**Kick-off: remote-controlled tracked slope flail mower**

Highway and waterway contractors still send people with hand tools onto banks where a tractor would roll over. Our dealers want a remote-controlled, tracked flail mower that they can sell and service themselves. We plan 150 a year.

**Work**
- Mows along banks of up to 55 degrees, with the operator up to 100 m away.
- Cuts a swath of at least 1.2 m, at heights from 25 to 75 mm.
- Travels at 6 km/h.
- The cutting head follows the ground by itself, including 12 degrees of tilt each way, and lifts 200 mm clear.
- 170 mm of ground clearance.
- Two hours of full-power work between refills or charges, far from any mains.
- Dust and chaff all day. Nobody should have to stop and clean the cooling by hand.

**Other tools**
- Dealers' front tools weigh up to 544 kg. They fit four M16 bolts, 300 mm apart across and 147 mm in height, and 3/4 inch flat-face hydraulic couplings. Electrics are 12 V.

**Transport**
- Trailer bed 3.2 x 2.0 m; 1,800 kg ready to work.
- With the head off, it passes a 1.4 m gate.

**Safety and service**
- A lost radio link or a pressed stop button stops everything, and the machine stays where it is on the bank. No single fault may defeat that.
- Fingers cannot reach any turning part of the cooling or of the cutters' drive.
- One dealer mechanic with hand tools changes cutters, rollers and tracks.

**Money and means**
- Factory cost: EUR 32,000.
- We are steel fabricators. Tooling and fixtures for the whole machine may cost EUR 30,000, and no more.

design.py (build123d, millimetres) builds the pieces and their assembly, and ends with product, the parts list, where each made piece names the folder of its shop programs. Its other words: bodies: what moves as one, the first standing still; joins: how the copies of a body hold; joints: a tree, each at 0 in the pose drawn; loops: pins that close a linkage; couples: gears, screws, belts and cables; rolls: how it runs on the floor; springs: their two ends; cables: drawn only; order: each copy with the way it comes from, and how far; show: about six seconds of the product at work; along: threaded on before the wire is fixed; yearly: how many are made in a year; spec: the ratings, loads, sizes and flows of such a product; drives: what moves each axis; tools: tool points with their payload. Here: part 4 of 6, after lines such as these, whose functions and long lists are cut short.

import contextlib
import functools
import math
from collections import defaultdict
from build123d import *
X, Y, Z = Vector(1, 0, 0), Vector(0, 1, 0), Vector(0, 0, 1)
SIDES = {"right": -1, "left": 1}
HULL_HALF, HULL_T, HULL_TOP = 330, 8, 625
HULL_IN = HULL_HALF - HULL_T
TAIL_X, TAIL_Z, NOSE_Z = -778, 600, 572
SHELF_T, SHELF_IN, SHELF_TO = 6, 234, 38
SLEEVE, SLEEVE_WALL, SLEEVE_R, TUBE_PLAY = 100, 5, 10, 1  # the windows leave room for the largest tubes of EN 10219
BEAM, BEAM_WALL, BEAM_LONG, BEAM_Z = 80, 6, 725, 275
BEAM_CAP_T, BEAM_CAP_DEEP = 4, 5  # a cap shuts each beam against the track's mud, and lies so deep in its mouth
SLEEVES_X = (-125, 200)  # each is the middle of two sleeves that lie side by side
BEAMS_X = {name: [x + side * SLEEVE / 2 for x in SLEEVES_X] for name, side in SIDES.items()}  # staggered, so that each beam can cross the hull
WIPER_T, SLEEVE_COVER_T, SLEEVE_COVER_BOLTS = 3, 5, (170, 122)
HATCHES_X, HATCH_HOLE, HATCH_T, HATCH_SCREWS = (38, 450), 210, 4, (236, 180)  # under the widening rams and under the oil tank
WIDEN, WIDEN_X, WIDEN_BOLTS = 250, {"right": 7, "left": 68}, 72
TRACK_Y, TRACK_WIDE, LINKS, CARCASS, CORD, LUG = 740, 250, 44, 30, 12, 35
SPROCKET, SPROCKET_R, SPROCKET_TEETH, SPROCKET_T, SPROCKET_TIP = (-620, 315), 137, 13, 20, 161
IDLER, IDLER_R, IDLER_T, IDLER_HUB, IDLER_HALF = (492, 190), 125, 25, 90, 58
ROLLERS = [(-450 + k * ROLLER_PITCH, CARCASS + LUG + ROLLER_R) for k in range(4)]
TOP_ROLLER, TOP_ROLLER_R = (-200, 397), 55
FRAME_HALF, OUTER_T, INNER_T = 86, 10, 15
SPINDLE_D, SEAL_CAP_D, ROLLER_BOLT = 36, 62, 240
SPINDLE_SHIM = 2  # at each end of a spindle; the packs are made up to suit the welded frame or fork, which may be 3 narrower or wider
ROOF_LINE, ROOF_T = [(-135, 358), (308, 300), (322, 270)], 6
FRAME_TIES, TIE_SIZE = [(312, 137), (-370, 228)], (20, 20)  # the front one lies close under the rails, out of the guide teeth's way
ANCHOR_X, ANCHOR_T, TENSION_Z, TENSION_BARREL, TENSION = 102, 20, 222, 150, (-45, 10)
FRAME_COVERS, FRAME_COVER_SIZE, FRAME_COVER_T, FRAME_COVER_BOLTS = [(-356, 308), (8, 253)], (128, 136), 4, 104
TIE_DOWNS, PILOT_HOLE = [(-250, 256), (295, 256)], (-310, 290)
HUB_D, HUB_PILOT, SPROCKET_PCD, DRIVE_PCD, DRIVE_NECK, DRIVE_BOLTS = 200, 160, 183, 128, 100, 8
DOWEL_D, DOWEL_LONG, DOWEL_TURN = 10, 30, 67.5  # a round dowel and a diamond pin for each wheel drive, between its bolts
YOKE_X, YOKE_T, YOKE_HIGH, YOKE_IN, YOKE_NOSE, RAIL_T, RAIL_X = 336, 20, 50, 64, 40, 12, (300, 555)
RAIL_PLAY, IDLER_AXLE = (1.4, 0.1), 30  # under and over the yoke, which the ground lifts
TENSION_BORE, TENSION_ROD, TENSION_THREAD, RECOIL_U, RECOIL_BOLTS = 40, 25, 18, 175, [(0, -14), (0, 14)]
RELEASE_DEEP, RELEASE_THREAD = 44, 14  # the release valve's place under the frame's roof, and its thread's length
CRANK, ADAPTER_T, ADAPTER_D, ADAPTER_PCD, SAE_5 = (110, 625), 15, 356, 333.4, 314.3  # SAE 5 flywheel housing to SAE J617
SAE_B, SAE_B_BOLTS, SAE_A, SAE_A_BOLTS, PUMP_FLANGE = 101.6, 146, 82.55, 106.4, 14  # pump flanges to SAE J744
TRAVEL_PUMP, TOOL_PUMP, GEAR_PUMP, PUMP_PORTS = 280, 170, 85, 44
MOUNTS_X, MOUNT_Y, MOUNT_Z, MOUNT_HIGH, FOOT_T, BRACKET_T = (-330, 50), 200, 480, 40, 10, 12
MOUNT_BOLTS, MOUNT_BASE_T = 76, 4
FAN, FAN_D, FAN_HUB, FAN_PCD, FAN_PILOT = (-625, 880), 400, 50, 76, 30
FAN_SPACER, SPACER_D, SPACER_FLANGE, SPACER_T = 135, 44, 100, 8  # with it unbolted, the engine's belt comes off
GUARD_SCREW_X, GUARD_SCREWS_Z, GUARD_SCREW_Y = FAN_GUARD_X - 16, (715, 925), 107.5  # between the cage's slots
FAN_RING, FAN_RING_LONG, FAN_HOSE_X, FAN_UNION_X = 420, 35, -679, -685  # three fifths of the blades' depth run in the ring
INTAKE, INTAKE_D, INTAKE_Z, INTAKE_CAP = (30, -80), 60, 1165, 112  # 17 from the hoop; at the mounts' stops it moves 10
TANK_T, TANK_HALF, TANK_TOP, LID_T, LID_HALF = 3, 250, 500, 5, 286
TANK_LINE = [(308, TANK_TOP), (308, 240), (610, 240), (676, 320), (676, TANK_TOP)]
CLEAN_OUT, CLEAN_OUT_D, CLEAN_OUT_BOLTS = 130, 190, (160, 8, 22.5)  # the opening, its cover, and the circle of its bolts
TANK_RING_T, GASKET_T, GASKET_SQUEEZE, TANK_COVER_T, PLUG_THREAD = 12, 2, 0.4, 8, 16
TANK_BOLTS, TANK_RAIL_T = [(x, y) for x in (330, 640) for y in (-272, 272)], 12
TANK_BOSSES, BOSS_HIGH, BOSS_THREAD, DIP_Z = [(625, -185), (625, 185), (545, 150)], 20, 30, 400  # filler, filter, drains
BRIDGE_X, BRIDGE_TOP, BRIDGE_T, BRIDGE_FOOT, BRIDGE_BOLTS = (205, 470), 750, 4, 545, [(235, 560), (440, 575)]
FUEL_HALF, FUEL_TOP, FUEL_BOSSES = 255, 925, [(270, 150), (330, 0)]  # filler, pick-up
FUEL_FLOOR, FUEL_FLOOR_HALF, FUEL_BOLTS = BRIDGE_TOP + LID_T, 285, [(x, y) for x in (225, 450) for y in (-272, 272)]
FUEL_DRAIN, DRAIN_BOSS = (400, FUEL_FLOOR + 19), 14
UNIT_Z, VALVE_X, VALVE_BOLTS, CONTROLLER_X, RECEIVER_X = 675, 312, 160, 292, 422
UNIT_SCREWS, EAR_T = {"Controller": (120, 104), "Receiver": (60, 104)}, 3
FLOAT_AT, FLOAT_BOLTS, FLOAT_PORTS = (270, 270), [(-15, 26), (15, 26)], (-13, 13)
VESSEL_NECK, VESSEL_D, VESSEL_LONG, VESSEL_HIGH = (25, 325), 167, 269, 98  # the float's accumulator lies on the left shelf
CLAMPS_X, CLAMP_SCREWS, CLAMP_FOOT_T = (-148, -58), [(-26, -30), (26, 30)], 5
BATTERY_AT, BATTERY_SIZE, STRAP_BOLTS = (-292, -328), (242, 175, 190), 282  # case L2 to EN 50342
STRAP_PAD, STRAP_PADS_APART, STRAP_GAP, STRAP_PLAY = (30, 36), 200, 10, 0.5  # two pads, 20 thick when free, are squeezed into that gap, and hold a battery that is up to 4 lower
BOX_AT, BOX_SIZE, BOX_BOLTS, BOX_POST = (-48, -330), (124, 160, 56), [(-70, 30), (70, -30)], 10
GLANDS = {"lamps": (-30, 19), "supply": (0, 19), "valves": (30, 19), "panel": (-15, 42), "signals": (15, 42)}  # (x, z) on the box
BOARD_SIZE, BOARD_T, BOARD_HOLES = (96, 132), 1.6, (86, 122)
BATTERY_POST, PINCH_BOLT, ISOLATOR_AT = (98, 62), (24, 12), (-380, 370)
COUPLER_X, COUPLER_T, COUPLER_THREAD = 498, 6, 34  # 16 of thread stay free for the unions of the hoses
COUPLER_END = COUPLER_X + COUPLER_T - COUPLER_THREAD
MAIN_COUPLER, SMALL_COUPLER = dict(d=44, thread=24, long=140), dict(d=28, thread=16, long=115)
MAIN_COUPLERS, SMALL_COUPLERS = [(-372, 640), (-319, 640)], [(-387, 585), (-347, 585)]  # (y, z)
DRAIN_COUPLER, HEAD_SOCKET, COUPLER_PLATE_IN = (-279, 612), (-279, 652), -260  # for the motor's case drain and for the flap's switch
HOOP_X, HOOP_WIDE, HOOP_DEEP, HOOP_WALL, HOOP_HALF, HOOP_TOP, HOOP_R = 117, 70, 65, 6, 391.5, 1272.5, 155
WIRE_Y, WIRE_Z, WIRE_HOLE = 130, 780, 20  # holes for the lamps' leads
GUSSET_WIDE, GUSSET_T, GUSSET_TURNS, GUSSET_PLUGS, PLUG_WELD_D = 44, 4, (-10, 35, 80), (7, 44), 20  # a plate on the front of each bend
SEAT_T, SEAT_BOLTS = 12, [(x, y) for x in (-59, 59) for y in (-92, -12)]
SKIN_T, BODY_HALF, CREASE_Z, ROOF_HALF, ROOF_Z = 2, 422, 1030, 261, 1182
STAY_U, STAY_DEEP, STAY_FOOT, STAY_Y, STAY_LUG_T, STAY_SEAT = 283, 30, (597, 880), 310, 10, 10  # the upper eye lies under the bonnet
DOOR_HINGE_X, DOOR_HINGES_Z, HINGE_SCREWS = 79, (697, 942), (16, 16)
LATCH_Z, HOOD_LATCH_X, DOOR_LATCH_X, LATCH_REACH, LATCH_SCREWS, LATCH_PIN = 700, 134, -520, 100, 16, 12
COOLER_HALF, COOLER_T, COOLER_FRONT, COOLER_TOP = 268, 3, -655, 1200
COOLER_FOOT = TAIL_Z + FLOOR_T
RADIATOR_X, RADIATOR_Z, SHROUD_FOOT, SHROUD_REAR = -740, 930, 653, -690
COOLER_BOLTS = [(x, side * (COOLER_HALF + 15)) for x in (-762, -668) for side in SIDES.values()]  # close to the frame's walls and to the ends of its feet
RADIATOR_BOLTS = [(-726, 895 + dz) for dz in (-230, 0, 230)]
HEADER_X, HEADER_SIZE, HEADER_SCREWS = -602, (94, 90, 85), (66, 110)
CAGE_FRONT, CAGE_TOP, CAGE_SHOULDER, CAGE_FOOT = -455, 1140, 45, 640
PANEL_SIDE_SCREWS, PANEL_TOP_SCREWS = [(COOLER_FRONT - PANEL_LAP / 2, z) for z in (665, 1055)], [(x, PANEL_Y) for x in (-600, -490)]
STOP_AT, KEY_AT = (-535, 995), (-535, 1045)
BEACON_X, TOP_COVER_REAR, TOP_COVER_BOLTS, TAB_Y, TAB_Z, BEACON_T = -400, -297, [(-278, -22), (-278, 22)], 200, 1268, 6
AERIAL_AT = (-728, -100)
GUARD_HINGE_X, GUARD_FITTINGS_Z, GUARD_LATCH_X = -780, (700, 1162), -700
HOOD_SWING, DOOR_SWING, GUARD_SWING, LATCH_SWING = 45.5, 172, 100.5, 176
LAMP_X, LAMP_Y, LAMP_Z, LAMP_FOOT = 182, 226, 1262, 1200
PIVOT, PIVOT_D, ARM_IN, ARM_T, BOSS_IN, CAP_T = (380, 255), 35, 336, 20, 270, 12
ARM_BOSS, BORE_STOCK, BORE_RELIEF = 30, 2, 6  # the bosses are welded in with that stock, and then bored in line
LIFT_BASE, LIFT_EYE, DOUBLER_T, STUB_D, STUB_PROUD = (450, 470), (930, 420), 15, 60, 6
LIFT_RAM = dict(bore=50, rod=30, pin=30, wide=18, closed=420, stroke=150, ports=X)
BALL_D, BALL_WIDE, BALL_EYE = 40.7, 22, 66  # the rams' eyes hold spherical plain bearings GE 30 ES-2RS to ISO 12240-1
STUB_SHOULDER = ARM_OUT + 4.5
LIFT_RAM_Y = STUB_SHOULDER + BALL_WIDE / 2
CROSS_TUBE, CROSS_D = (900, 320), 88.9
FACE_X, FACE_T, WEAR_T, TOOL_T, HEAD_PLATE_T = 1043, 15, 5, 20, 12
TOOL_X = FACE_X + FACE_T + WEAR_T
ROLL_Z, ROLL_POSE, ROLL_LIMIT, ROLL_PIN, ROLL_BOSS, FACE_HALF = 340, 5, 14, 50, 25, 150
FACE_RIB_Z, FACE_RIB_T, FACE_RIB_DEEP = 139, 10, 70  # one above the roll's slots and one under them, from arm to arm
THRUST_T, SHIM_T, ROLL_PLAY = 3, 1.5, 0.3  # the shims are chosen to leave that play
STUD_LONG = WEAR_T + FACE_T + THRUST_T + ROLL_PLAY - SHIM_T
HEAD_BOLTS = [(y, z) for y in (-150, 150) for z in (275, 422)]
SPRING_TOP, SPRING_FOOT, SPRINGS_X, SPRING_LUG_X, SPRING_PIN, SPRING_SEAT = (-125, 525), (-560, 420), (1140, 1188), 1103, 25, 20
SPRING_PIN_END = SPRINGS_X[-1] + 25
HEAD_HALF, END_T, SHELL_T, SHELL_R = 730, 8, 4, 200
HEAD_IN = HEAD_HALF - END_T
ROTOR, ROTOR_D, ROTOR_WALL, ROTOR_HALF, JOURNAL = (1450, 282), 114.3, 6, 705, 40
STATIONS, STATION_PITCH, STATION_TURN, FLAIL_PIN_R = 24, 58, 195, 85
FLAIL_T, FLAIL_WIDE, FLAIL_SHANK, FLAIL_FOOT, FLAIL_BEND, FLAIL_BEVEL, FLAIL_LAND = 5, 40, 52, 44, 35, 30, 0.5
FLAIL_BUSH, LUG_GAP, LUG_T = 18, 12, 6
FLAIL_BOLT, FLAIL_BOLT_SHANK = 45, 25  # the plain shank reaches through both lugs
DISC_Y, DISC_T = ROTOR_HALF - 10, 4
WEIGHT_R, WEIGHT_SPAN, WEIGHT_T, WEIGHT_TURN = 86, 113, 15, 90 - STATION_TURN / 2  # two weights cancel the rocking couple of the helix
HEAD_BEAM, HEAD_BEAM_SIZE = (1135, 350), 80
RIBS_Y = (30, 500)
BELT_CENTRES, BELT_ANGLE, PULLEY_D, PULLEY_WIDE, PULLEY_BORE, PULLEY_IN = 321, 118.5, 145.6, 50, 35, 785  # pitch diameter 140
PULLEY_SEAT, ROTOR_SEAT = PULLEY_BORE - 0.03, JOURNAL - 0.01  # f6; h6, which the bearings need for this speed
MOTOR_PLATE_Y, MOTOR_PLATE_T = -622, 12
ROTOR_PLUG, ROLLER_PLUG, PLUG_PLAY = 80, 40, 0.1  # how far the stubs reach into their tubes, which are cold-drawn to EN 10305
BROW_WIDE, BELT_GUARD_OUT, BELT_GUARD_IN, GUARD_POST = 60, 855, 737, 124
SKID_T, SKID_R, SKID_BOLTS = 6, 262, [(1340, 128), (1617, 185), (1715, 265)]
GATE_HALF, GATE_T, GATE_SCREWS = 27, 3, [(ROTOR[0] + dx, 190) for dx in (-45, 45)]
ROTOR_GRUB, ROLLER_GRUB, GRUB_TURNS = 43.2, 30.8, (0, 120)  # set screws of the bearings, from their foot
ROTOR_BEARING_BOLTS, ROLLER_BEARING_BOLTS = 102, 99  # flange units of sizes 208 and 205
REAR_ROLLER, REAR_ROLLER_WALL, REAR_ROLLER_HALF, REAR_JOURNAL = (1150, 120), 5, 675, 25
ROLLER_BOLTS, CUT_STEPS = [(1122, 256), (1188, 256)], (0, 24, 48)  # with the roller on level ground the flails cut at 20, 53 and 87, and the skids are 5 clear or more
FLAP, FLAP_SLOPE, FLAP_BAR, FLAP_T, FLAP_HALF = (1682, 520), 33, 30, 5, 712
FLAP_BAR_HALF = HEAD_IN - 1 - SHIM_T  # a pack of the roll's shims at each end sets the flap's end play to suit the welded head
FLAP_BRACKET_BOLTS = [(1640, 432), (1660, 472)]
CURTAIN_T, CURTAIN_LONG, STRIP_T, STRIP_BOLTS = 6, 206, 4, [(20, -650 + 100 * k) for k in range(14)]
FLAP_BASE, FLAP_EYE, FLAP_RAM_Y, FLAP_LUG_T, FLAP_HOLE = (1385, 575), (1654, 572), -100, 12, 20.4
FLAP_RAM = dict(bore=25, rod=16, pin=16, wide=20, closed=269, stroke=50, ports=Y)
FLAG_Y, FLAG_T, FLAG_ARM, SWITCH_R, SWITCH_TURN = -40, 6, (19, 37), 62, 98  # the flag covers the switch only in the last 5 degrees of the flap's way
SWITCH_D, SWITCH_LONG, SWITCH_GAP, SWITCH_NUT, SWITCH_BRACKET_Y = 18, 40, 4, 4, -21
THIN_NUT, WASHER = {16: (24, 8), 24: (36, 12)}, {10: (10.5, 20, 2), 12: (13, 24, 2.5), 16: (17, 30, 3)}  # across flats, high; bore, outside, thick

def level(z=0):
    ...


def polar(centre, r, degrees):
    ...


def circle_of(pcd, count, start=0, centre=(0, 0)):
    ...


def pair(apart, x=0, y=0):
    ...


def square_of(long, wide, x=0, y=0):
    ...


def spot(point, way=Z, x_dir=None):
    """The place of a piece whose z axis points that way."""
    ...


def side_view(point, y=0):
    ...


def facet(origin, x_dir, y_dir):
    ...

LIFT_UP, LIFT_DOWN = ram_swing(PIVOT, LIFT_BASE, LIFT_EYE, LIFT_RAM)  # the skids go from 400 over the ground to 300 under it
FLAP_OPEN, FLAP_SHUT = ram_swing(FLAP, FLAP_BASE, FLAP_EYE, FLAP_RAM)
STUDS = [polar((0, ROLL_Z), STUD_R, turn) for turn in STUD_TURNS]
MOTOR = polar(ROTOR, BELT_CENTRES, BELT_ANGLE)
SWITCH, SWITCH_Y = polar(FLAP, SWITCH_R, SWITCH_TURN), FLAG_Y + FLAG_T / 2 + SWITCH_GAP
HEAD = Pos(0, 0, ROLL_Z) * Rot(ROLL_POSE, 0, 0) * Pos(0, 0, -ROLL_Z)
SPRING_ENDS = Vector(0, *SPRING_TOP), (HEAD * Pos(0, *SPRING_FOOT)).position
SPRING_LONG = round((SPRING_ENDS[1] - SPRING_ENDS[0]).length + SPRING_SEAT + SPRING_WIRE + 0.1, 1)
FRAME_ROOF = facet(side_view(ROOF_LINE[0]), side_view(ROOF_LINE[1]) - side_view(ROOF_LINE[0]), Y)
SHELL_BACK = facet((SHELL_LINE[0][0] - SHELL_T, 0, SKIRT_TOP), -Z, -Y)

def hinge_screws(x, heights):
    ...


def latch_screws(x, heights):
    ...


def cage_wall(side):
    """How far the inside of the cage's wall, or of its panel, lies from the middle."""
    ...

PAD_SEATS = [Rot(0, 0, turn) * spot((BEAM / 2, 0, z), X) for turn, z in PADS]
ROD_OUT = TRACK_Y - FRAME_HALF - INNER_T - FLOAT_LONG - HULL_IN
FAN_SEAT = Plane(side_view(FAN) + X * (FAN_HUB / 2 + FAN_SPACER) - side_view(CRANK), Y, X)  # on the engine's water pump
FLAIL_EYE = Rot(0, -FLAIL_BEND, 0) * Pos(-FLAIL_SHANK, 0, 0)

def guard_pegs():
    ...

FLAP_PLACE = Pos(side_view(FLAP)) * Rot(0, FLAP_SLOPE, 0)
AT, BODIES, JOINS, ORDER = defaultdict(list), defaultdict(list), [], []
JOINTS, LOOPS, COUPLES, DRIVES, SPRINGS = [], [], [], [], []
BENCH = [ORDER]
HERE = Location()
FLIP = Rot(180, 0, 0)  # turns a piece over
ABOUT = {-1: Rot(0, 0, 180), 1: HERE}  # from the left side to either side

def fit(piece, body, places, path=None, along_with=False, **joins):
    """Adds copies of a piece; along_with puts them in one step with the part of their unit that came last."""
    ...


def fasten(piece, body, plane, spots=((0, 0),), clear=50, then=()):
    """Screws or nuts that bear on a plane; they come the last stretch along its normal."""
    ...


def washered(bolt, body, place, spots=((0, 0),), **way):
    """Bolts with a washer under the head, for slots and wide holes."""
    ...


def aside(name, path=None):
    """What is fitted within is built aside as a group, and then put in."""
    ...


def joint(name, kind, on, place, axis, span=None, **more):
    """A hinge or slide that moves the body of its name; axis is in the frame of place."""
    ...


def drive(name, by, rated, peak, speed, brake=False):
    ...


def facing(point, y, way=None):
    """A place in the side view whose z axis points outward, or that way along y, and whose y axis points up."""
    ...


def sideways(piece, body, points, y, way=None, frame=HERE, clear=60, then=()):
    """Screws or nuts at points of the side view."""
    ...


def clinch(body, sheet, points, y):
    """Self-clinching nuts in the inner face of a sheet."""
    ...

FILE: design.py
def lay_track(name, side):
    frame, yoke, out, y = f"{name} widening", f"{name} tensioner", Y * side, side * TRACK_Y
    inner, outer = y - side * FRAME_HALF, y + side * FRAME_HALF
    back = inner - side * INNER_T
    rails = [IDLER[1] + k * ((YOKE_HIGH + RAIL_T) / 2 + play) for k, play in zip((-1, 1), RAIL_PLAY)]

    gland = facing((WIDEN_X[name], BEAM_Z), side * HULL_IN)
    ram = [fit("Widening barrel", "hull", gland, [out * -315, Z * 100, X * (260 - WIDEN_X[name]), Z * 500]), fit("Widening rod", frame, gland, along_with=True)]
    fasten("Bolt M12x25", "hull", gland * Pos(0, 0, HULL_T), [(0, -WIDEN_BOLTS / 2), (0, WIDEN_BOLTS / 2)], 400)
    fit("Floating joint", frame, gland * Pos(0, 0, ROD_OUT), out * 100)
    with aside(f"{name} frame", out * 900):
        plate = fit(f"{name.title()} inner plate", frame, Pos(0, (inner + back) / 2, 0))
        roots = [facing((x, BEAM_Z), inner, -side) for x in BEAMS_X[name]]
        beams = [fit("Beam", frame, root, out * -60, weld=plate) for root in roots]
        for beam, root in zip(beams, roots):
            fit("Beam cap", frame, root * Pos(0, -TUBE_PLAY / 2, BEAM_CAP_DEEP), out * 60, weld=beam)
        fit("Yoke rail", frame, [Pos(0, inner + side * YOKE_T / 2, z) for z in rails], out * 60, weld=plate)
        spans = [fit("Ram anchor", frame, Location(facet((ANCHOR_X + ANCHOR_T / 2, y, TENSION_Z), out, Z)), out * 60, weld=plate)]
        spans += [fit("Frame tie", frame, Pos(side_view(point, y)), out * 60, weld=plate) for point in FRAME_TIES]
        spans.append(fit("Frame roof", frame, Pos(0, y, 0), out * 200, weld=plate))
        with aside(f"{name} outer plate", out * 200):
            face = fit("Outer plate", frame, Pos(0, outer + side * OUTER_T / 2, 0))
            fit("Yoke rail", frame, [Pos(0, outer - side * YOKE_T / 2, z) for z in rails], out * -60, weld=face)
            lugs = [facing(point, outer + side * OUTER_T) for point in TIE_DOWNS]
            fit("Ring saddle", frame, lugs, out * 60, weld=face)
            fit("Lashing ring", frame, lugs, along_with=True)
        JOINS.extend([span, face, "weld"] for span in spans)
        mouths = [facing((x, BEAM_Z), side * HULL_HALF) for x in SLEEVES_X]
        fit("Sleeve cover", "hull", [mouth * Pos(0, 0, WIPER_T) for mouth in mouths], out * -500)  # threaded on the beams before their pads go in
        fit("Beam wiper", "hull", mouths, out * -500)
        for beam, root in zip(beams, roots):
            for seat in PAD_SEATS:
                fit("Wear pad", frame, root * seat, Plane(root * seat).z_dir * 40, press=beam)
    for mouth in mouths:
        for k in (-1, 1):
            fasten("Bolt M8x16", "hull", mouth * Pos(0, 0, WIPER_T + SLEEVE_COVER_T), pair(SLEEVE_COVER_BOLTS[0], 0, k * SLEEVE_COVER_BOLTS[1] / 2), 150, [Z * k * 400])
    fit("Frame grommet", frame, facing(PILOT_HOLE, inner), [out * 40, Z * -300], snap=plate)
    sideways("Bolt M16x35", frame, [(WIDEN_X[name], BEAM_Z)], inner, clear=45, then=[Z * -300])
    joint(frame, "slide", "hull", gland, Z, (-WIDEN, 0))
    drive(frame, ram, 14000, 15000, 100, brake=True)  # pulling, at 200 bar; the track's drag takes 5 kN, and the pads 8 with the head raised

    sprocket, middle = f"{name} track", facing(SPROCKET, y)
    with aside(f"{name} drive", out * 400):
        unit = [fit("Drive motor", frame, middle), fit("Drive hub", sprocket, middle * Rot(0, 0, 90), along_with=True)]
        for piece, at in zip(("Dowel 10x30", "Diamond pin"), pair(DRIVE_PCD)):
            fit(piece, frame, middle * Rot(0, 0, 90 - DOWEL_TURN) * Pos(*at, -FRAME_HALF - INNER_T), out * -200, press=unit[0])
        wheel = fit("Sprocket", sprocket, middle * Rot(0, 0, 90), out * -300)
        fasten("Bolt M10x35", sprocket, middle * Pos(0, 0, -SPROCKET_T / 2) * FLIP, circle_of(SPROCKET_PCD, DRIVE_BOLTS, 90), 250)
    for piece, high in (("Washer M10", 0), ("Bolt M10x35", WASHER[10][2])):  # flange and washers lie on bare steel; dowel and diamond pin keep the flange from creeping round
        sideways(piece, frame, circle_of(DRIVE_PCD, DRIVE_BOLTS, 0, SPROCKET), back - side * high, -side, clear=170, then=[X * -400])
    joint(sprocket, "hinge", frame, Pos(side_view(SPROCKET, y)), Y)
    drive(sprocket, unit, 1200, 1700, 750, brake=True)

    idler, middle, base = f"{name} idler", Pos(side_view(IDLER, y)), spot((ANCHOR_X + ANCHOR_T, y, TENSION_Z), X)
    with aside(f"{name} yoke", X * 600):
        head = fit("Yoke head", yoke, Pos(YOKE_X, y, IDLER[1]))
        arms = [middle * Pos(0, k * (YOKE_IN + YOKE_T / 2), 0) for k in (-1, 1)]
        fit("Yoke arm", yoke, arms, Z * 100, weld=head)
        ram = [fit("Tension barrel", frame, base, X * -100), fit("Tension rod", yoke, base, along_with=True)]
        carried = {idler: fit("Idler wheel", idler, middle * Rot(90, 0, 0), X * 250)}
        fit("Idler spindle", yoke, middle * Rot(90, 0, 0), along_with=True)
        fit("Idler shim", yoke, [middle * facing((0, 0), k * (YOKE_IN - SPINDLE_SHIM)) for k in (-1, 1)], X * 250)
        fit("Idler axle", yoke, middle * Rot(90, 0, 0), out * 200)
        fit("Set screw M8x25", yoke, [arm * spot((IDLER_AXLE / 2 + 25, 0, 0), X) for arm in arms], X * 60)
    washered("Bolt M12x40", frame, base * Pos(0, 0, -ANCHOR_T) * FLIP, clear=45, then=[Z * -300])
    # The brake's 30 bar push the idler with 3.8 kN, and the check valve holds it. It recoils from 16 kN; the drive's peak in reverse, 23 kN, makes 180 bar and 26 mm
    joint(yoke, "slide", frame, base, Z, TENSION, holds_by=ram)  # the last 10 take up the stretch of a worn track
    joint(idler, "hinge", yoke, middle, Y)
    seat = Pos(0, y, 0) * Location(FRAME_ROOF) * Pos(RECOIL_U, 0, 0)
    with aside(f"{name} recoil unit", [Z * -10, X * -20, Z * -300]):
        fit("Recoil unit", frame, seat)
        for piece, way in (("Release valve", out), ("Drain plug", -out)):
            fasten(piece, frame, seat * spot(way * 25 - Z * RELEASE_DEEP, way))
    fasten("Bolt M8x16", frame, seat * Pos(0, 0, ROOF_T), RECOIL_BOLTS, 150)
    axles = [*ROLLERS, TOP_ROLLER]
    for k, point in enumerate(axles):  # each drops out of the frame when its bolt is drawn, but the top one lifts out
        body, middle, (piece, way) = f"{name} roller {k + 1}", Pos(side_view(point, y)), ("Top roller", Z) if point == TOP_ROLLER else ("Track roller", -Z)
        carried[body] = fit(piece, body, middle * Rot(90, 0, 0), way * 200)
        fit(f"{piece} spindle", frame, middle * Rot(90, 0, 0), along_with=True)
        fit("Roller shim", frame, [middle * facing((0, 0), k * (FRAME_HALF - SPINDLE_SHIM)) for k in (-1, 1)], way * 200)
        sideways("Roller bolt", frame, [point], back, -side, clear=ROLLER_BOLT + 5)
        joint(body, "hinge", frame, middle, Y)
    sideways("Washer M16", frame, axles, outer + side * OUTER_T)
    sideways("Lock nut M16", frame, axles, outer + side * (OUTER_T + WASHER[16][2]))
    track = fit("Track", frame, Pos(0, y, 0))
    BENCH[-1][-1]["in_place"] = "wound"  # worked over the wheels while the release valve is open and the idler pushed back
    COUPLES.extend({"follows": body, "drive": sprocket, "between": [rim, wheel], "belt": track} for body, rim in carried.items())
    for cover in (facing(at, outer + side * OUTER_T) for at in FRAME_COVERS):
        fit("Frame cover", frame, cover, out * 100)
        fasten("Bolt M8x16", frame, cover * Pos(0, 0, FRAME_COVER_T), pair(FRAME_COVER_BOLTS))


def fit_ram(kind, name, sizes, on, moves, frame, base, eye, y, path):
    """A ram between two pins, each part a body of its own; gives both parts."""
    way = side_view(eye) - side_view(base)
    place, out = frame * spot(side_view(base, y), way.normalized(), way.cross(Y).normalized()), way.length - sizes["closed"]
    parts = [fit(f"{kind} barrel", f"{name} barrel", place, path), fit(f"{kind} rod", f"{name} rod", place * Pos(0, 0, out), along_with=True)]
    joint(f"{name} barrel", "hinge", on, place, Y)
    joint(f"{name} rod", "slide", f"{name} barrel", place, Z, (-out, sizes["stroke"] - out))
    LOOPS.append({"between": [f"{name} rod", moves], "at": list((place * Pos(0, 0, way.length)).position), "axis": list(Plane(place).y_dir)})
    return parts


def lay_lift():
    with aside("lift frame", X * 800):
        face = fit("Lift face", "lift", HERE)
        boss = fit("Roll boss", "lift", spot((FACE_X + FACE_T, 0, ROLL_Z), -X), X * -60, weld=face)  # welded behind the face, away from the wear plate
        fit("Upper spring pin", "lift", spot((FACE_X, *SPRING_TOP), X), X * 60, weld=face)
        arms = [fit("Lift arm", "lift", Pos(0, side * (ARM_IN + ARM_T / 2), 0), X * -60, weld=face) for side in SIDES.values()]
        for side, arm in zip(SIDES.values(), arms):
            fit("Arm stub", "lift", facing(LIFT_EYE, side * STUB_SHOULDER), Y * side * 60, weld=arm)
        spans = [fit("Face rib", "lift", Pos(0, 0, ROLL_Z + k * FACE_RIB_Z), Z * k * 100, weld=face) for k in (-1, 1)]
        spans.append(fit("Cross tube", "lift", facing(CROSS_TUBE, 0), Z * -200))
        JOINS.extend([span, arm, "weld"] for span in spans for arm in arms)
        eyes = {side: fit("Arm boss", "lift", facing(PIVOT, side * (HULL_HALF + 1)), Y * side * 60, weld=arm) for side, arm in zip(SIDES.values(), arms)}
        for side, eye in eyes.items():
            fit("Pivot bush", "lift", facing(PIVOT, side * (HULL_HALF + 1)), Y * side * 60, press=eye)
        fit("Roll bush", "lift", spot((FACE_X + FACE_T, 0, ROLL_Z), -X), X * 80, press=boss)
    joint("lift", "hinge", "hull", Pos(side_view(PIVOT)), -Y, (-LIFT_DOWN, LIFT_UP))
    for name, side in SIDES.items():
        out, head = Y * side, facing(PIVOT, side * (HULL_HALF + ARM_BOSS + 1.5))
        fit("Pivot pin", "hull", head, out * 200)
        fasten("Bolt M12x110", "hull", head * Pos(0, 0, 6), clear=200)
        ram = fit_ram("Lift", f"{name} lift", LIFT_RAM, "hull", "lift", HERE, LIFT_BASE, LIFT_EYE, side * LIFT_RAM_Y, out * 200)
        stubs = {"hull": LIFT_BASE, "lift": LIFT_EYE}
        for body, point in stubs.items():
            fit("Eye ball", body, facing(point, side * LIFT_RAM_Y), along_with=True)
        for body, point in stubs.items():
            end = facing(point, side * (STUB_SHOULDER + BALL_WIDE))
            fit("End washer", body, end, out * 200)
            fasten("Bolt M12x25", body, end * Pos(0, 0, 5), clear=200)
    drive("lift", ram, 8800, 9300, 14, brake=True)

    ends = [HEAD * spot((TOOL_X - STUD_LONG, *at), -X) for at in STUDS]
    with aside("tool plate", X * 200):
        plate = fit("Tool plate", "head", HEAD)
        fit("Roll pin", "head", HEAD * spot((FACE_X + FACE_T - ROLL_BOSS, 0, ROLL_Z), X), X * -60, weld=plate)
        fit("Roll stud", "head", [end * FLIP for end in ends], X * -60, weld=plate)
        fit("Wear plate", "head", HEAD, X * -100)
    for piece, high in (("Thrust washer", SHIM_T - THRUST_T), ("Roll shim", 0), ("End washer", SHIM_T), ("Bolt M12x25", SHIM_T + 5)):
        for end in ends:
            fit(piece, "head", end * Pos(0, 0, high), [X * (-FACE_RIB_DEEP - 20 if piece.startswith("Bolt") else -FACE_RIB_DEEP - 2), Z * math.copysign(400, end.position.Z - ROLL_Z)])
    joint("head", "hinge", "lift", Pos(TOOL_X, 0, ROLL_Z), X, (-ROLL_LIMIT - ROLL_POSE, ROLL_LIMIT - ROLL_POSE), after={"lift": 16})


def lay_power():
    with aside("oil tank", Z * 700):
        tank = fit("Oil tank", "hull", HERE)
        fit("Oil tank baffle", "hull", HERE, Z * 400, weld=tank)
        ends = [fit("Oil tank end", "hull", Pos(0, side * (TANK_HALF - TANK_T / 2), 0), Y * side * 50, weld=tank) for side in SIDES.values()]
        lid = fit("Oil tank lid", "hull", Pos(0, 0, TANK_TOP), Z * 50, weld=tank)
        JOINS.extend([lid, end, "weld"] for end in ends)
        fit("Tank boss", "hull", [Pos(*at, TANK_TOP + LID_T) for at in TANK_BOSSES], Z * 50, weld=lid)
        under = spot((HATCHES_X[1], 0, TANK_LINE[1][1]), -Z)
        fit("Tank ring", "hull", under, Z * -50, weld=tank)
        under *= Pos(0, 0, TANK_RING_T)
        fit("Tank gasket", "hull", under, Z * -50)  # the tank is washed out after coating, and shut
        under *= Pos(0, 0, GASKET_T - GASKET_SQUEEZE)
        fit("Tank cover", "hull", under, Z * -50)
        fasten("Bolt M8x20", "hull", under * Pos(0, 0, TANK_COVER_T), circle_of(*CLEAN_OUT_BOLTS))
        fasten("Drain plug", "hull", under * Pos(0, 0, TANK_COVER_T))
    fasten("Bolt M8x16", "hull", level(TANK_TOP + LID_T), TANK_BOLTS, 300)
    for piece, at in zip(("Filler cap", "Oil filter", "Drain head"), TANK_BOSSES):
        fit(piece, "hull", Pos(*at, TANK_TOP + LID_T + BOSS_HIGH), Z * 300)

    clamps = []
    for foot in (Pos(x, VESSEL_NECK[1], HULL_TOP + SHELF_T) for x in CLAMPS_X):
        clamps.append(fit("Accumulator clamp", "hull", foot, Z * 400))
        fasten("Screw M6x12", "hull", foot * Pos(0, 0, CLAMP_FOOT_T), CLAMP_SCREWS, 400)
    vessel = fit("Float accumulator", "hull", spot((*VESSEL_NECK, HULL_TOP + SHELF_T + VESSEL_HIGH), -X), [X * VESSEL_LONG, Z * 400])
    JOINS.extend([clamp, vessel, "clamp"] for clamp in clamps)

    mounts = [(x, y) for x in MOUNTS_X for y in (-MOUNT_Y, MOUNT_Y)]
    fit("Engine mount", "hull", [Pos(*at, MOUNT_Z) for at in mounts], Z * 400)
    fasten("Bolt M10x20", "hull", level(MOUNT_Z + MOUNT_BASE_T), [at for x, y in mounts for at in pair(MOUNT_BOLTS, x, y)], 400)
    flywheel = spot(side_view(CRANK), X)
    with aside("engine", Z * 500):
        fit("Engine", "hull", Pos(side_view(CRANK)))
        fit("Air cleaner", "hull", Pos(CRANK[0] - 100, 0, 1085), along_with=True)
        fit("Silencer", "hull", Pos(CRANK[0] - 200, 160, CRANK[1] + 340), along_with=True)
        fit("Flywheel coupling", "hull", flywheel * Pos(0, 0, -55), along_with=True)
        fit("Pump adapter", "hull", flywheel, X * 100)
        flange = flywheel * Pos(0, 0, ADAPTER_T)
        fasten("Bolt M10x35", "hull", flange, circle_of(ADAPTER_PCD, 8, 22.5))
        for pump, long, bolt, apart in (("Travel", TRAVEL_PUMP, "M12x30", SAE_B_BOLTS), ("Tool", TOOL_PUMP, "M12x30", SAE_B_BOLTS), ("Gear", GEAR_PUMP, "M10x30", SAE_A_BOLTS)):
            fit(f"{pump} pump", "hull", flange, X * 100)
            fasten(f"Bolt {bolt}", "hull", flange * Pos(0, 0, PUMP_FLANGE), pair(apart), 32, [Z * -300])
            flange *= Pos(0, 0, long)
    for x, y in mounts:
        fasten("Bolt M12x25", "hull", level(MOUNT_Z + MOUNT_HIGH + FOOT_T), [(x, y)], 150, [Y * math.copysign(300, y)])

    with aside("bridge", Z * 500):
        bridge = fit("Bridge", "hull", HERE)
        fit("Bridge stay lug", "hull", Pos(0, STAY_Y + (STAY_SEAT + STAY_LUG_T) / 2, 0), X * 50, weld=bridge)
        for side in SIDES.values():
            fit("Weld nut", "hull", [facing(point, side * (HULL_IN - BRIDGE_T), -side) for point in BRIDGE_BOLTS], [Y * -side * 30, Z * -100], weld=bridge)
        fit("Weld nut", "hull", [spot((*at, BRIDGE_TOP - BRIDGE_T), -Z) for at in FUEL_BOLTS], Z * -250, weld=bridge)
        units = {"Controller": CONTROLLER_X, "Receiver": RECEIVER_X}
        clinch("hull", bridge, [at for piece, x in units.items() for at in square_of(*UNIT_SCREWS[piece], x, UNIT_Z)], HULL_IN - BRIDGE_T)
        fit("Valve block", "hull", spot((VALVE_X, BRIDGE_T - HULL_IN, UNIT_Z), Y, -X), [Y * 20, Z * -250])
        sideways("Bolt M8x20", "hull", pair(VALVE_BOLTS, VALVE_X, UNIT_Z), -HULL_IN)
        seat = Pos(*FLOAT_AT, BRIDGE_TOP - BRIDGE_T)
        fit("Float module", "hull", seat, [Y * -20, Z * -250])
        fasten("Bolt M8x16", "hull", seat * Pos(0, 0, BRIDGE_T), FLOAT_BOLTS)
    for side in SIDES.values():
        sideways("Bolt M8x20", "hull", BRIDGE_BOLTS, side * HULL_HALF, clear=300)
    for piece, x in units.items():  # on the bridge's outer face, with their sockets up under the hood
        fit(piece, "hull", facing((x, UNIT_Z), HULL_IN), Y * 300)
        sideways("Screw M5x10", "hull", square_of(*UNIT_SCREWS[piece], x, UNIT_Z), HULL_IN + EAR_T, clear=300)

    with aside("fuel tank", Z * 500):
        floor = fit("Fuel tank floor", "hull", Pos(0, 0, BRIDGE_TOP))
        tank = fit("Fuel tank", "hull", HERE, Z * 50, weld=floor)
        for side in SIDES.values():
            end = fit("Fuel tank end", "hull", Pos(0, side * (FUEL_HALF - TANK_T / 2), 0), Z * 200, weld=tank)
            JOINS.append([floor, end, "weld"])
            fit("Drain boss", "hull", facing(FUEL_DRAIN, side * FUEL_HALF), Y * side * 50, weld=end)
            sideways("Drain plug", "hull", [FUEL_DRAIN], side * (FUEL_HALF + DRAIN_BOSS))
        fit("Tank boss", "hull", [Pos(*at, FUEL_TOP) for at in FUEL_BOSSES], Z * 50, weld=tank)
        for piece, at in zip(("Filler cap", "Fuel pick-up"), FUEL_BOSSES):
            fit(piece, "hull", Pos(*at, FUEL_TOP + BOSS_HIGH), Z * 50)
    fasten("Bolt M8x16", "hull", level(FUEL_FLOOR), FUEL_BOLTS, 300)


def lay_electrics():
    shelf_top = HULL_TOP + SHELF_T
    fit("Battery", "hull", Pos(*BATTERY_AT, shelf_top), Z * 600)
    strap = Pos(BATTERY_AT[0], BATTERY_AT[1] - 40, shelf_top)
    with aside("battery strap", Z * 600):
        band = fit("Battery strap", "hull", strap)
        fit("Battery pad", "hull", [strap * Pos(*at, BATTERY_SIZE[2] + STRAP_GAP) * FLIP for at in pair(STRAP_PADS_APART)], Z * -250, glue=band)
    fasten("Screw M6x8", "hull", strap * Pos(0, 0, SKIN_T), pair(STRAP_BOLTS), 600)
    post = Pos(*BATTERY_AT, shelf_top) * Pos(*BATTERY_POST, BATTERY_SIZE[2] - 22)
    with aside("post fuse", Z * 400):
        fit("Post fuse", "hull", post, clamp="Battery-1")
        for piece, y in (("Bolt M6x25", -7), ("Lock nut M6", 7)):
            sideways(piece, "hull", [PINCH_BOLT], y, frame=post)
    fit("Isolator", "hull", Pos(*ISOLATOR_AT, shelf_top), [Z * 20, Y * 200])
    fasten("Screw M6x12", "hull", level(shelf_top + 5), pair(64, *ISOLATOR_AT), 20, [Y * 200])
    box = Pos(*BOX_AT, shelf_top)
    with aside("relay box", Z * 600):
        fit("Relay box", "hull", box)
        fit("Cable gland", "hull", [box * spot(side_view(at, BOX_SIZE[1] / 2), Y) for at in GLANDS.values()], Y * 40)
    fasten("Screw M5x8", "hull", box * Pos(0, 0, 3), BOX_BOLTS, 600)
    fit("Relay board", "hull", box * Pos(0, 0, BOX_POST), Z * 600)
    fasten("Screw M3x8", "hull", box * Pos(0, 0, BOX_POST + BOARD_T), square_of(*BOARD_HOLES), 600)
    fit("Relay box lid", "hull", box * Pos(0, 0, BOX_SIZE[2]), Z * 600)
    fasten("Screw M3x10", "hull", box * Pos(0, 0, BOX_SIZE[2] + 3), square_of(BOX_SIZE[0] - 13, BOX_SIZE[1] - 13), 600)
    for piece, sizes, spots in (("Head socket", SMALL_COUPLER, [HEAD_SOCKET]), ("Small coupler", SMALL_COUPLER, [*SMALL_COUPLERS, DRAIN_COUPLER]), ("Main coupler", MAIN_COUPLER, MAIN_COUPLERS)):
        for at in reversed(spots):
            fit(piece, "hull", spot((COUPLER_X + COUPLER_T, *at), X), [X * 60, Y * -250])
            fit(f"Bulkhead nut M{sizes['thread']}x1.5", "hull", spot((COUPLER_X, *at), -X, Z), [X * (COUPLER_END - COUPLER_X - 2), Z * 20, Y * -250])


def fit_fan_guard(name):
    side = SIDES[name]
    with aside(f"{name} fan guard", [Z * -4, Y * 700]):
        guard = fit(f"{name.title()} fan guard", "hull", HERE)
        clinch("hull", guard, [(GUARD_SCREW_X, z) for z in GUARD_SCREWS_Z], side * (cage_wall(side) - COOLER_T))
        fit("Clinch nut", "hull", spot((GUARD_SCREW_X, side * GUARD_SCREW_Y, CAGE_TOP - 2 * COOLER_T), -Z), [Z * -30, X * -150], press=guard)
    fasten("Screw M5x10", "hull", level(CAGE_TOP), [(GUARD_SCREW_X, side * GUARD_SCREW_Y)], 200)


def lay_fan():
    """All of it goes in through the cage's open left side, with the radiator in its place."""
    seat = Pos(side_view(CRANK)) * Location(FAN_SEAT)
    hub = seat * Pos(0, 0, -FAN_SPACER)
    fan = fit("Fan", "hull", hub, [X * 80, Z * 50, Y * 700])
    fit_fan_guard("right")
    fit("Fan spacer", "hull", hub, [X * -4, Y * 70, Z * -60, Y * 600])
    BENCH[-1][-1]["aside"] = {fan: [-8, 0, 0]}
    for flange in (hub * Pos(0, 0, SPACER_T), seat * Pos(0, 0, -SPACER_T) * FLIP):
        for head in sorted((flange * Pos(*at) for at in circle_of(FAN_PCD, 4, 45)), key=lambda place: round(place.position.Y)):
            fasten("Bolt M8x20", "hull", head, clear=22, then=[Z * math.copysign(8, head.position.Z - FAN[1]), Y * 700])
    fit_fan_guard("left")
    fit("Cage panel", "hull", HERE, [Y * 8, Z * 600])
    fasten("Screw M5x10", "hull", level(CAGE_TOP + COOLER_T), PANEL_TOP_SCREWS, 200)
    for side in SIDES.values():
        sideways("Screw M5x10", "hull", [(GUARD_SCREW_X, z) for z in GUARD_SCREWS_Z] + PANEL_SIDE_SCREWS * (side > 0), side * (cage_wall(side) + COOLER_T), clear=250)

def lay_cooler_and_hoop():
    with aside("cooler", X * -700):
        frame = fit("Right cooler frame", "hull", HERE)
        other = fit("Left cooler frame", "hull", HERE, Y * 100, weld=frame)
        clinch("hull", frame, latch_screws(GUARD_LATCH_X, GUARD_FITTINGS_Z), COOLER_T - COOLER_HALF)
        clinch("hull", other, hinge_screws(GUARD_HINGE_X + HINGE_SCREWS[0] + 3, GUARD_FITTINGS_Z) + PANEL_SIDE_SCREWS, COOLER_HALF - COOLER_T)
        shroud = fit("Fan shroud", "hull", HERE, X * 50, weld=frame)
        cage = fit("Fan cage", "hull", HERE, X * 50, weld=frame)
        JOINS.extend([shroud, piece, "weld"] for piece in (cage, other))
        fit("Clinch nut", "hull", [spot((*at, CAGE_TOP - COOLER_T), -Z) for at in square_of(*HEADER_SCREWS, HEADER_X) + PANEL_TOP_SCREWS], Z * -600, press=cage)
        fit("Fan ring", "hull", spot((COOLER_FRONT, 0, FAN[1]), X), X * 300, weld=shroud)
        fit("Beacon bracket", "hull", HERE, Z * 100, weld=cage)
        fit("Aerial", "hull", Pos(*AERIAL_AT, COOLER_TOP), Z * 50)
        fasten("Lock nut M6", "hull", spot((*AERIAL_AT, COOLER_TOP - COOLER_T), -Z), then=[X * -200])
        fit("Shroud grommet", "hull", Pos(FAN_HOSE_X, 0, SHROUD_FOOT) * FLIP, Z * -100, snap=shroud)
        fit("Header tank", "hull", Pos(HEADER_X, 0, CAGE_TOP), Z * 200)
        fasten("Screw M5x8", "hull", level(CAGE_TOP + EAR_T), square_of(*HEADER_SCREWS, HEADER_X), 200)
        fit("Switch plate", "hull", Pos(0, -COOLER_HALF - 1, 0), Y * -50)
        for piece, at in (("Stop button", STOP_AT), ("Key switch", KEY_AT)):
            fit(piece, "hull", facing(at, -COOLER_HALF - 2), Y * -100)
            sideways("Panel nut", "hull", [at], COOLER_T - COOLER_HALF, 1, then=[X * 400])
        fit("Beacon base", "hull", Pos(BEACON_X, 0, ROOF_Z), Z * 50)
        fit("Beacon lens", "hull", Pos(BEACON_X, 0, ROOF_Z), along_with=True)
        fasten("Bolt M10x20", "hull", spot((BEACON_X, 0, ROOF_Z - BEACON_T), -Z), clear=600)
    fasten("Bolt M8x20", "hull", level(COOLER_FOOT + COOLER_T), COOLER_BOLTS, 40, [X * -300])
    fit("Lock nut M8", "hull", [spot((*at, TAIL_Z), -Z) for at in COOLER_BOLTS], [Z * -40, X * -300])
    fit("Radiator", "hull", Pos(RADIATOR_X, 0, RADIATOR_Z), X * -320)
    for side in SIDES.values():
        sideways("Bolt M8x20", "hull", RADIATOR_BOLTS, side * COOLER_HALF)
    lay_fan()

    seats = [Pos(HOOP_X, side * HOOP_HALF, HULL_TOP + SEAT_T) * ABOUT[side] for side in SIDES.values()]
    with aside("hoop", Z * 800):
        hoop = fit("Hoop", "hull", Pos(HOOP_X, 0, 0))
        fit("Hoop foot", "hull", seats, Z * -50, weld=hoop)
        bends = [facet((HOOP_X + (HOOP_WIDE + GUSSET_T) / 2, side * (HOOP_HALF - HOOP_R), HOOP_TOP - HOOP_R), Y * side, Z) for side in SIDES.values()]
        fit("Hoop gusset", "hull", [Location(bend) for bend in bends], X * 50, weld=hoop)
        fit("Lamp bracket", "hull", [Pos(HOOP_X + HOOP_WIDE / 2, y, LAMP_FOOT) for y in (-LAMP_Y, LAMP_Y)], X * 50, weld=hoop)
        for way, spots in ((-1, [(-HOOP_HALF, WIRE_Z)]), (1, pair(2 * WIRE_Y, 0, HOOP_TOP))):
            fit("Hoop grommet", "hull", [spot((HOOP_X + way * HOOP_WIDE / 2, *at), X * way) for at in spots], X * way * 50, snap=hoop)
        lamps = [Pos(LAMP_X, y, LAMP_FOOT) for y in (-LAMP_Y, LAMP_Y)]
        fit("Lamp housing", "hull", lamps, X * 100)
        fit("Lamp lens", "hull", lamps, along_with=True)
        fit("Bolt M8x20", "hull", [lamp * Pos(0, 0, -4) * FLIP for lamp in lamps], [Z * -40, X * 100])
    for seat in seats:
        fasten("Bolt M12x25", "hull", seat * Pos(0, 0, SEAT_T), SEAT_BOLTS, 130, [Y * math.copysign(300, seat.position.Y)])
    fit("Top cover", "hull", HERE, [X * -10, Z * 300])
    fasten("Screw M6x8", "hull", level(ROOF_Z + SKIN_T), TOP_COVER_BOLTS, 300)
    fit("Screw M6x8", "hull", [spot((HOOP_X - HOOP_WIDE / 2 - SKIN_T, y, TAB_Z), -X) for y in (-TAB_Y, TAB_Y)], [X * -30, Z * 200])
    fit("Intake cap", "hull", Pos(*INTAKE, INTAKE_Z), Z * 300, press="Air cleaner-1")  # pushed on, and held by its own band clip


def lay_rotor():
    down = Plane(HEAD).z_dir * -400
    for side in SIDES.values():
        sideways("Bolt M14x45", "head", square_of(ROTOR_BEARING_BOLTS, ROTOR_BEARING_BOLTS, *ROTOR), side * HEAD_IN, -side, HEAD, then=[down])
    with aside("rotor", down):  # each plug is ground to its tube's bore; the weldment is straightened until its seats run within 0.05, and its weights are trimmed on the balancing machine
        tube = fit("Rotor tube", "rotor", HEAD * facing(ROTOR, 0))
        stations = []
        for k in range(STATIONS):
            radial = side_view(polar((0, 0), 1, k * STATION_TURN))
            station = HEAD * spot(side_view(ROTOR, (k - (STATIONS - 1) / 2) * STATION_PITCH), -Y, radial)
            fit("Flail lug", "rotor", [station * Pos(0, 0, side * (LUG_GAP + LUG_T) / 2) for side in (-1, 1)], Plane(station).x_dir * 100, weld=tube)
            stations.append(station * Pos(FLAIL_PIN_R, 0, 0))
        for piece, side in (("Drive stub", -1), ("Idle stub", 1)):
            out = Plane(HEAD).y_dir * side * 100
            weight = HEAD * spot(side_view(ROTOR, side * DISC_Y), Y * -side, side_view(polar((0, 0), side, WEIGHT_TURN)))
            fit("Balance weight", "rotor", weight, Plane(weight).x_dir * 100, weld=tube)
            fit("Rotor disc", "rotor", HEAD * facing(ROTOR, side * DISC_Y), out, weld=tube)
            fit(piece, "rotor", HEAD * facing(ROTOR, side * (ROTOR_HALF - ROTOR_PLUG)), out, weld=tube)
        for k, pin in enumerate(stations):
            with aside(f"flails {k + 1}", Plane(pin).x_dir * 100):
                fit("Flail bush", "rotor", pin)
                for n, turn in enumerate((HERE, FLIP)):
                    body = f"flail {2 * k + n + 1}"
                    fit("Flail", body, pin * turn * Pos(0, 0, -FLAIL_T - 0.3) * FLAIL_EYE.inverse(), Plane(pin * turn).z_dir * -40)
                    joint(body, "hinge", "rotor", pin, Z, slack=True)
            for piece, turn, high, clear in (("Flail bolt", FLIP, 0, FLAIL_BOLT + 4), ("Washer M12", HERE, 0, 24), ("Lock nut M12", HERE, WASHER[12][2], 22)):
                fasten(piece, "rotor", pin * turn * Pos(0, 0, LUG_GAP / 2 + LUG_T + high), clear=clear, then=[Plane(pin).y_dir * 200])
    joint("rotor", "hinge", "head", HEAD * Pos(side_view(ROTOR)), Y)
    for side in SIDES.values():
        seat = HEAD * facing(ROTOR, side * HEAD_HALF)
        housing = fit("Rotor bearing housing", "head", seat, Plane(seat).z_dir * 200)
        fit("Rotor bearing ring", "rotor", seat, along_with=True)
        fasten("Lock nut M14", "head", seat * Pos(0, 0, 16), square_of(ROTOR_BEARING_BOLTS, ROTOR_BEARING_BOLTS), 200)
        for turn in GRUB_TURNS:  # locked after the housing is bolted down, so that nothing presses the bearings endwise
            fasten("Set screw M8x8", "rotor", seat * Rot(0, 0, turn) * spot((ROTOR_SEAT / 2 + 8, 0, ROTOR_GRUB), X), clear=20, then=[Plane(seat).z_dir * 200])
        fit("Gate cover", "head", HEAD * Pos(0, side * (HEAD_IN - GATE_T / 2), 0), down)
        sideways("Screw M8x12", "head", GATE_SCREWS, side * (HEAD_IN - GATE_T), -side, HEAD, 13, [down])
    fit("Bearing cap", "head", seat, Plane(seat).z_dir * 200, press=housing)  # over the left end of the shaft


def lay_belt_drive():
    belt_way, out = side_view(polar((0, 0), 1, BELT_ANGLE)), Plane(HEAD).y_dir * -200

    def belt_place(point, y):
        return HEAD * spot(side_view(point, y), -Y, belt_way)

    flange = belt_place(MOTOR, MOTOR_PLATE_Y + MOTOR_PLATE_T)
    unit = [fit("Flail motor", "head", flange, [out * -1.2, Z * 200]), fit("Motor shaft", "flail motor", flange, along_with=True)]
    washered("Bolt M12x30", "head", flange * Pos(0, 0, -14) * FLIP, [(0, -SAE_B_BOLTS / 2), (0, SAE_B_BOLTS / 2)], clear=40, then=[Plane(flange).x_dir * 200])
    pulleys = []
    for body, place in (("rotor", HEAD * facing(ROTOR, -PULLEY_IN)), ("flail motor", belt_place(MOTOR, -PULLEY_IN))):
        fit("Key", body, place * Pos(0, 0, PULLEY_WIDE / 2), [Plane(place).x_dir * 20, out])
        pulleys.append(fit("Pulley", body, place, out))
        fit("End washer", body, place * Pos(0, 0, PULLEY_WIDE), out)
        fasten("Bolt M12x25", body, place * Pos(0, 0, PULLEY_WIDE + 5))
    belt = fit("Belt", "head", belt_place(ROTOR, -PULLEY_IN))
    BENCH[-1][-1]["in_place"] = "wound"  # the motor's slots slacken it
    joint("flail motor", "hinge", "head", HEAD * Pos(side_view(MOTOR)), Y)
    COUPLES.append({"follows": "rotor", "drive": "flail motor", "between": pulleys, "belt": belt})
    drive("flail motor", unit, 86, 89, 17300)  # before losses, at 270 and 280 bar; 58 L/min give 2,890 rpm, and the flails' tips 53 m/s
    with aside("belt guard", out):
        face = fit("Belt guard face", "head", belt_place(ROTOR, SKIN_T - BELT_GUARD_OUT))
        wall = fit("Belt guard wall", "head", belt_place(ROTOR, -BELT_GUARD_IN), -out, weld=face)
        fit("Belt guard end", "head", belt_place(ROTOR, -BELT_GUARD_IN), -out, weld=wall)
    washered("Bolt M10x20", "head", belt_place(ROTOR, -BELT_GUARD_OUT), [(GUARD_POST, 0)])


def lay_rear_roller():
    left = Plane(HEAD).y_dir
    with aside("rear roller", Plane(HEAD).z_dir * -400):
        tube = fit("Roller tube", "rear roller", HEAD * facing(REAR_ROLLER, 0))
        for side in SIDES.values():
            fit("Roller stub", "rear roller", HEAD * facing(REAR_ROLLER, side * (REAR_ROLLER_HALF - ROLLER_PLUG)), left * side * 100, weld=tube)
        for side in SIDES.values():
            seat = HEAD * facing(REAR_ROLLER, side * HEAD_HALF, -side)
            fit("Roller bearing housing", "head", seat, left * side * 100)
            fit("Roller bearing ring", "rear roller", seat, along_with=True)
            for turn in GRUB_TURNS:
                fasten("Set screw M6x6", "rear roller", seat * Rot(0, 0, turn) * spot((REAR_JOURNAL / 2 + 5.99, 0, ROLLER_GRUB), X), clear=100)
            fit("Roller arm", "head", HEAD * Pos(0, side * (HEAD_HALF + END_T / 2), 0), left * side * 100)
            fasten("Bolt M14x40", "head", seat * Pos(0, 0, -END_T) * FLIP, pair(ROLLER_BEARING_BOLTS), 100)
            fasten("Lock nut M14", "head", seat * Pos(0, 0, 14), pair(ROLLER_BEARING_BOLTS), 18.5, [Plane(HEAD).z_dir * -200])
    joint("rear roller", "hinge", "head", HEAD * Pos(side_view(REAR_ROLLER)), Y)
    with aside("scraper", X * -300):
        scraper = fit("Scraper", "head", HEAD)
        for side in SIDES.values():
            fit("Scraper bracket", "head", HEAD * Pos(0, side * (HEAD_HALF + END_T + SKID_T / 2), 0), left * side * 50, weld=scraper)
    for side in SIDES.values():
        sideways("Bolt M12x40", "head", ROLLER_BOLTS, side * (HEAD_HALF + END_T + SKID_T), frame=HEAD, clear=200)
        sideways("Lock nut M12", "head", ROLLER_BOLTS, side * HEAD_IN, -side, HEAD, 25, [X * -300])


def lay_flap():
    left, flap = Plane(HEAD).y_dir, HEAD * FLAP_PLACE
    up, top = Plane(flap).z_dir, FLAP_BAR / 2 + FLAP_T
    cheeks = [FLAP_RAM_Y + side * (FLAP_RAM["wide"] + 1 + FLAP_LUG_T) / 2 for side in (-1, 1)]
    with aside("flap", [X * 100, Z * 300]):
        bar = fit("Flap bar", "flap", flap * Rot(90, 0, 0))
        fit("Flap lever", "flap", [flap * Pos(0, y, 0) for y in cheeks], (Plane(flap).x_dir * -0.87 + up * 0.48) * 100, weld=bar)
        fit("Flap flag", "flap", HEAD * Pos(side_view(FLAP, FLAG_Y)), Plane(HEAD).z_dir * 100, weld=bar)
        sheet = fit("Flap", "flap", flap, up * 100, weld=bar)
        for side in SIDES.values():
            fit("Flap side", "flap", flap * Pos(0, side * (FLAP_HALF + SKID_T / 2), 0), left * side * 50, weld=sheet)
        fit("Curtain", "flap", flap * Pos(0, 0, top), up * 100)
        fit("Clamp strip", "flap", flap * Pos(0, 0, top + CURTAIN_T), up * 100)
        fasten("Screw M5x16", "flap", flap * Pos(0, 0, top + CURTAIN_T + STRIP_T), STRIP_BOLTS)
    for side in SIDES.values():
        fit("Flap bracket", "head", HEAD * Pos(0, side * (HEAD_HALF + SKID_T / 2), 0), left * side * 200)
        sideways("Bolt M8x16", "head", FLAP_BRACKET_BOLTS, side * (HEAD_HALF + SKID_T), frame=HEAD, clear=200)
        end = HEAD * facing(FLAP, side * (FLAP_BAR_HALF + SHIM_T))
        fit("Roll shim", "flap", end * Pos(0, 0, -SHIM_T), Plane(HEAD).z_dir * 100)
        fit("Flap pivot", "flap", end, left * side * 200)
        fasten("Bolt M12x40", "flap", end * Pos(0, 0, END_T + SKID_T + 5.5), clear=200)
    ram = fit_ram("Flap", "flap", FLAP_RAM, "head", "flap", HEAD, FLAP_BASE, FLAP_EYE, FLAP_RAM_Y, Plane(HEAD).z_dir * 300)
    for body, point in (("head", FLAP_BASE), ("flap", FLAP_EYE)):
        fit("Flap ram pin", body, HEAD * facing(point, cheeks[0] - FLAP_LUG_T / 2), [left * -80, Z * 300])
        sideways("Lock nut M12", body, [point], cheeks[1] + FLAP_LUG_T / 2, 1, HEAD, 25, [Z * 300])
    with aside("flap switch", [left * 20, Z * 300]):
        fit("Flap switch", "head", HEAD * spot(side_view(SWITCH, SWITCH_Y), Y))
        sideways("Switch nut", "head", [SWITCH], SWITCH_BRACKET_Y + FLAG_T / 2, 1, HEAD, -40)
    sideways("Switch nut", "head", [SWITCH], SWITCH_BRACKET_Y - FLAG_T / 2, -1, HEAD, 12, [Z * 300])
    joint("flap", "hinge", "head", flap, Y, (-FLAP_OPEN, FLAP_SHUT))
    drive("flap", ram, 280, 300, 45, brake=True)  # opening: 5.8 kN at 200 bar, on a lever of 52


def lay_head():
    left, up = Plane(HEAD).y_dir, Plane(HEAD).z_dir
    with aside("flail head", X * 500):
        shell = fit("Shell", "head", HEAD)
        beam = fit("Head beam", "head", HEAD * Pos(side_view(HEAD_BEAM)), X * -200)
        ends = {side: fit(f"{name.title()} end plate", "head", HEAD * Pos(0, side * (HEAD_IN + END_T / 2), 0), left * side * 50, weld=shell) for name, side in SIDES.items()}
        JOINS.extend([beam, end, "weld"] for end in ends.values())
        fit("Head plate", "head", HEAD, X * -100, weld=beam)
        lug = fit("Spring lug", "head", HEAD, up * 100, weld=beam)
        fit("Lower spring pin", "head", HEAD * spot((SPRING_LUG_X, *SPRING_FOOT), X), X * -200, weld=lug)
        fit("Shell rib", "head", [HEAD * Pos(0, y, 0) for y in RIBS_Y], up * 400, weld=shell)
        fit("Ram lug", "head", [HEAD * Pos(0, FLAP_RAM_Y + side * (FLAP_RAM["wide"] + 1 + FLAP_LUG_T) / 2, 0) for side in (-1, 1)], up * 400, weld=shell)
        fit("Switch bracket", "head", HEAD * Pos(0, SWITCH_BRACKET_Y, 0), up * 400, weld=shell)
        plate = fit("Motor plate", "head", HEAD * Pos(0, MOTOR_PLATE_Y + MOTOR_PLATE_T / 2, 0), up * 400, weld=shell)
        cover = fit("Motor cover", "head", HEAD, up * 400, weld=plate)
        JOINS.append([cover, ends[-1], "weld"])
        for name, side in SIDES.items():
            fit(f"{name.title()} brow", "head", HEAD * Pos(0, side * (HEAD_HALF + BROW_WIDE / 2), 0), left * side * 50, weld=ends[side])
        fit("Guard post", "head", HEAD * facing(polar(ROTOR, GUARD_POST, BELT_ANGLE), -HEAD_HALF), left * -100, weld=ends[-1])
        fit("Guard peg", "head", [HEAD * spot(side_view(ROTOR, -HEAD_HALF), -Y, side_view(polar((0, 0), 1, BELT_ANGLE))) * Pos(*at) for at in guard_pegs()], left * -100, weld=ends[-1])
        lay_rotor()
        back = HEAD * Location(SHELL_BACK)
        fit("Rear skirt", "head", back, X * -300)  # it stops what the flails throw between the shell and the roller
        fit("Clamp strip", "head", back * Pos(0, 0, CURTAIN_T), X * -300)
        fasten("Screw M5x16", "head", back * Pos(0, 0, CURTAIN_T + STRIP_T), STRIP_BOLTS, 300)
        for name, side in SIDES.items():
            with aside(f"{name} skid", left * side * 200):
                plate = fit("Skid plate", "head", HEAD * Pos(0, side * (HEAD_HALF + SKID_T / 2), 0))
                fit("Skid runner", "head", HEAD * Pos(0, side * (HEAD_HALF + BROW_WIDE / 2), 0), (X - up) * 100, weld=plate)
            sideways("Bolt M10x30", "head", SKID_BOLTS, side * (HEAD_HALF + SKID_T), frame=HEAD, clear=200)
            sideways("Lock nut M10", "head", SKID_BOLTS, side * HEAD_IN, -side, HEAD, 20, [up * -400])
        lay_belt_drive()
        lay_rear_roller()
        lay_flap()
    for y, z in HEAD_BOLTS:
        fasten("Bolt M16x30", "head", HEAD * spot((TOOL_X + TOOL_T + HEAD_PLATE_T, y, z), X), clear=35, then=[Z * 600] if z > ROLL_Z else [left * math.copysign(400, y), X * -200, Z * -400])
    way = (SPRING_ENDS[1] - SPRING_ENDS[0]).normalized()
    for x in SPRINGS_X:
        top = SPRING_ENDS[0] + X * x - way * (SPRING_LONG - (SPRING_ENDS[1] - SPRING_ENDS[0]).length) / 2
        spring = fit("Balance spring", "lift", spot(top, way, X.cross(way)), [way.cross(X) * 100, X * -150])
        SPRINGS.append({"copy": spring, "from": ["lift", list(top)], "to": ["head", list(top + way * SPRING_LONG)]})
    for body, end in zip(("lift", "head"), SPRING_ENDS):
        for piece, x in (("End washer", SPRING_PIN_END), ("Bolt M12x25", SPRING_PIN_END + 5)):
            fasten(piece, body, spot(end + X * x, X), clear=26, then=[Y * 220, Z * 400])


def fit_hinges(body, x, y, heights):
    """Two butt hinges, with the fixed leaves in front."""
    places = [spot((x, y, z), Y * math.copysign(1, y), X) for z in heights]
    out = Plane(places[0]).z_dir
    fit("Fixed hinge leaf", "hull", places, out * 100)
    fit("Moving hinge leaf", body, places, along_with=True)
    sideways("Screw M5x8", "hull", hinge_screws(x + HINGE_SCREWS[0] + 3, heights), y + out.Y * 3)
    sideways("Screw M5x8", body, hinge_screws(x - HINGE_SCREWS[0], heights), y + out.Y * 3)
    return places[0] * Pos(0, 0, 5)


def fit_latch(name, cover, point, y, way):
    """A rubber draw latch whose strap reaches that way along x."""
    place = spot(side_view(point, y), Y * math.copysign(1, y), X * way)
    out = Plane(place).z_dir * 100
    keeper = fit("Latch keeper", cover, place * Pos(LATCH_REACH, 0, 0), out)
    fasten("Screw M5x8", cover, place * Pos(0, 0, 3), latch_screws(LATCH_REACH, [0]))
    fit("Latch base", "hull", place, out)
    strap = fit("Latch strap", name, place, along_with=True)
    fasten("Screw M5x8", "hull", place * Pos(0, 0, 3), latch_screws(0, [0]))
    joint(name, "hinge", "hull", place * Pos(0, 0, LATCH_PIN), -Y, (0, LATCH_SWING), holds_by=[strap, keeper])
    return {name: 90}
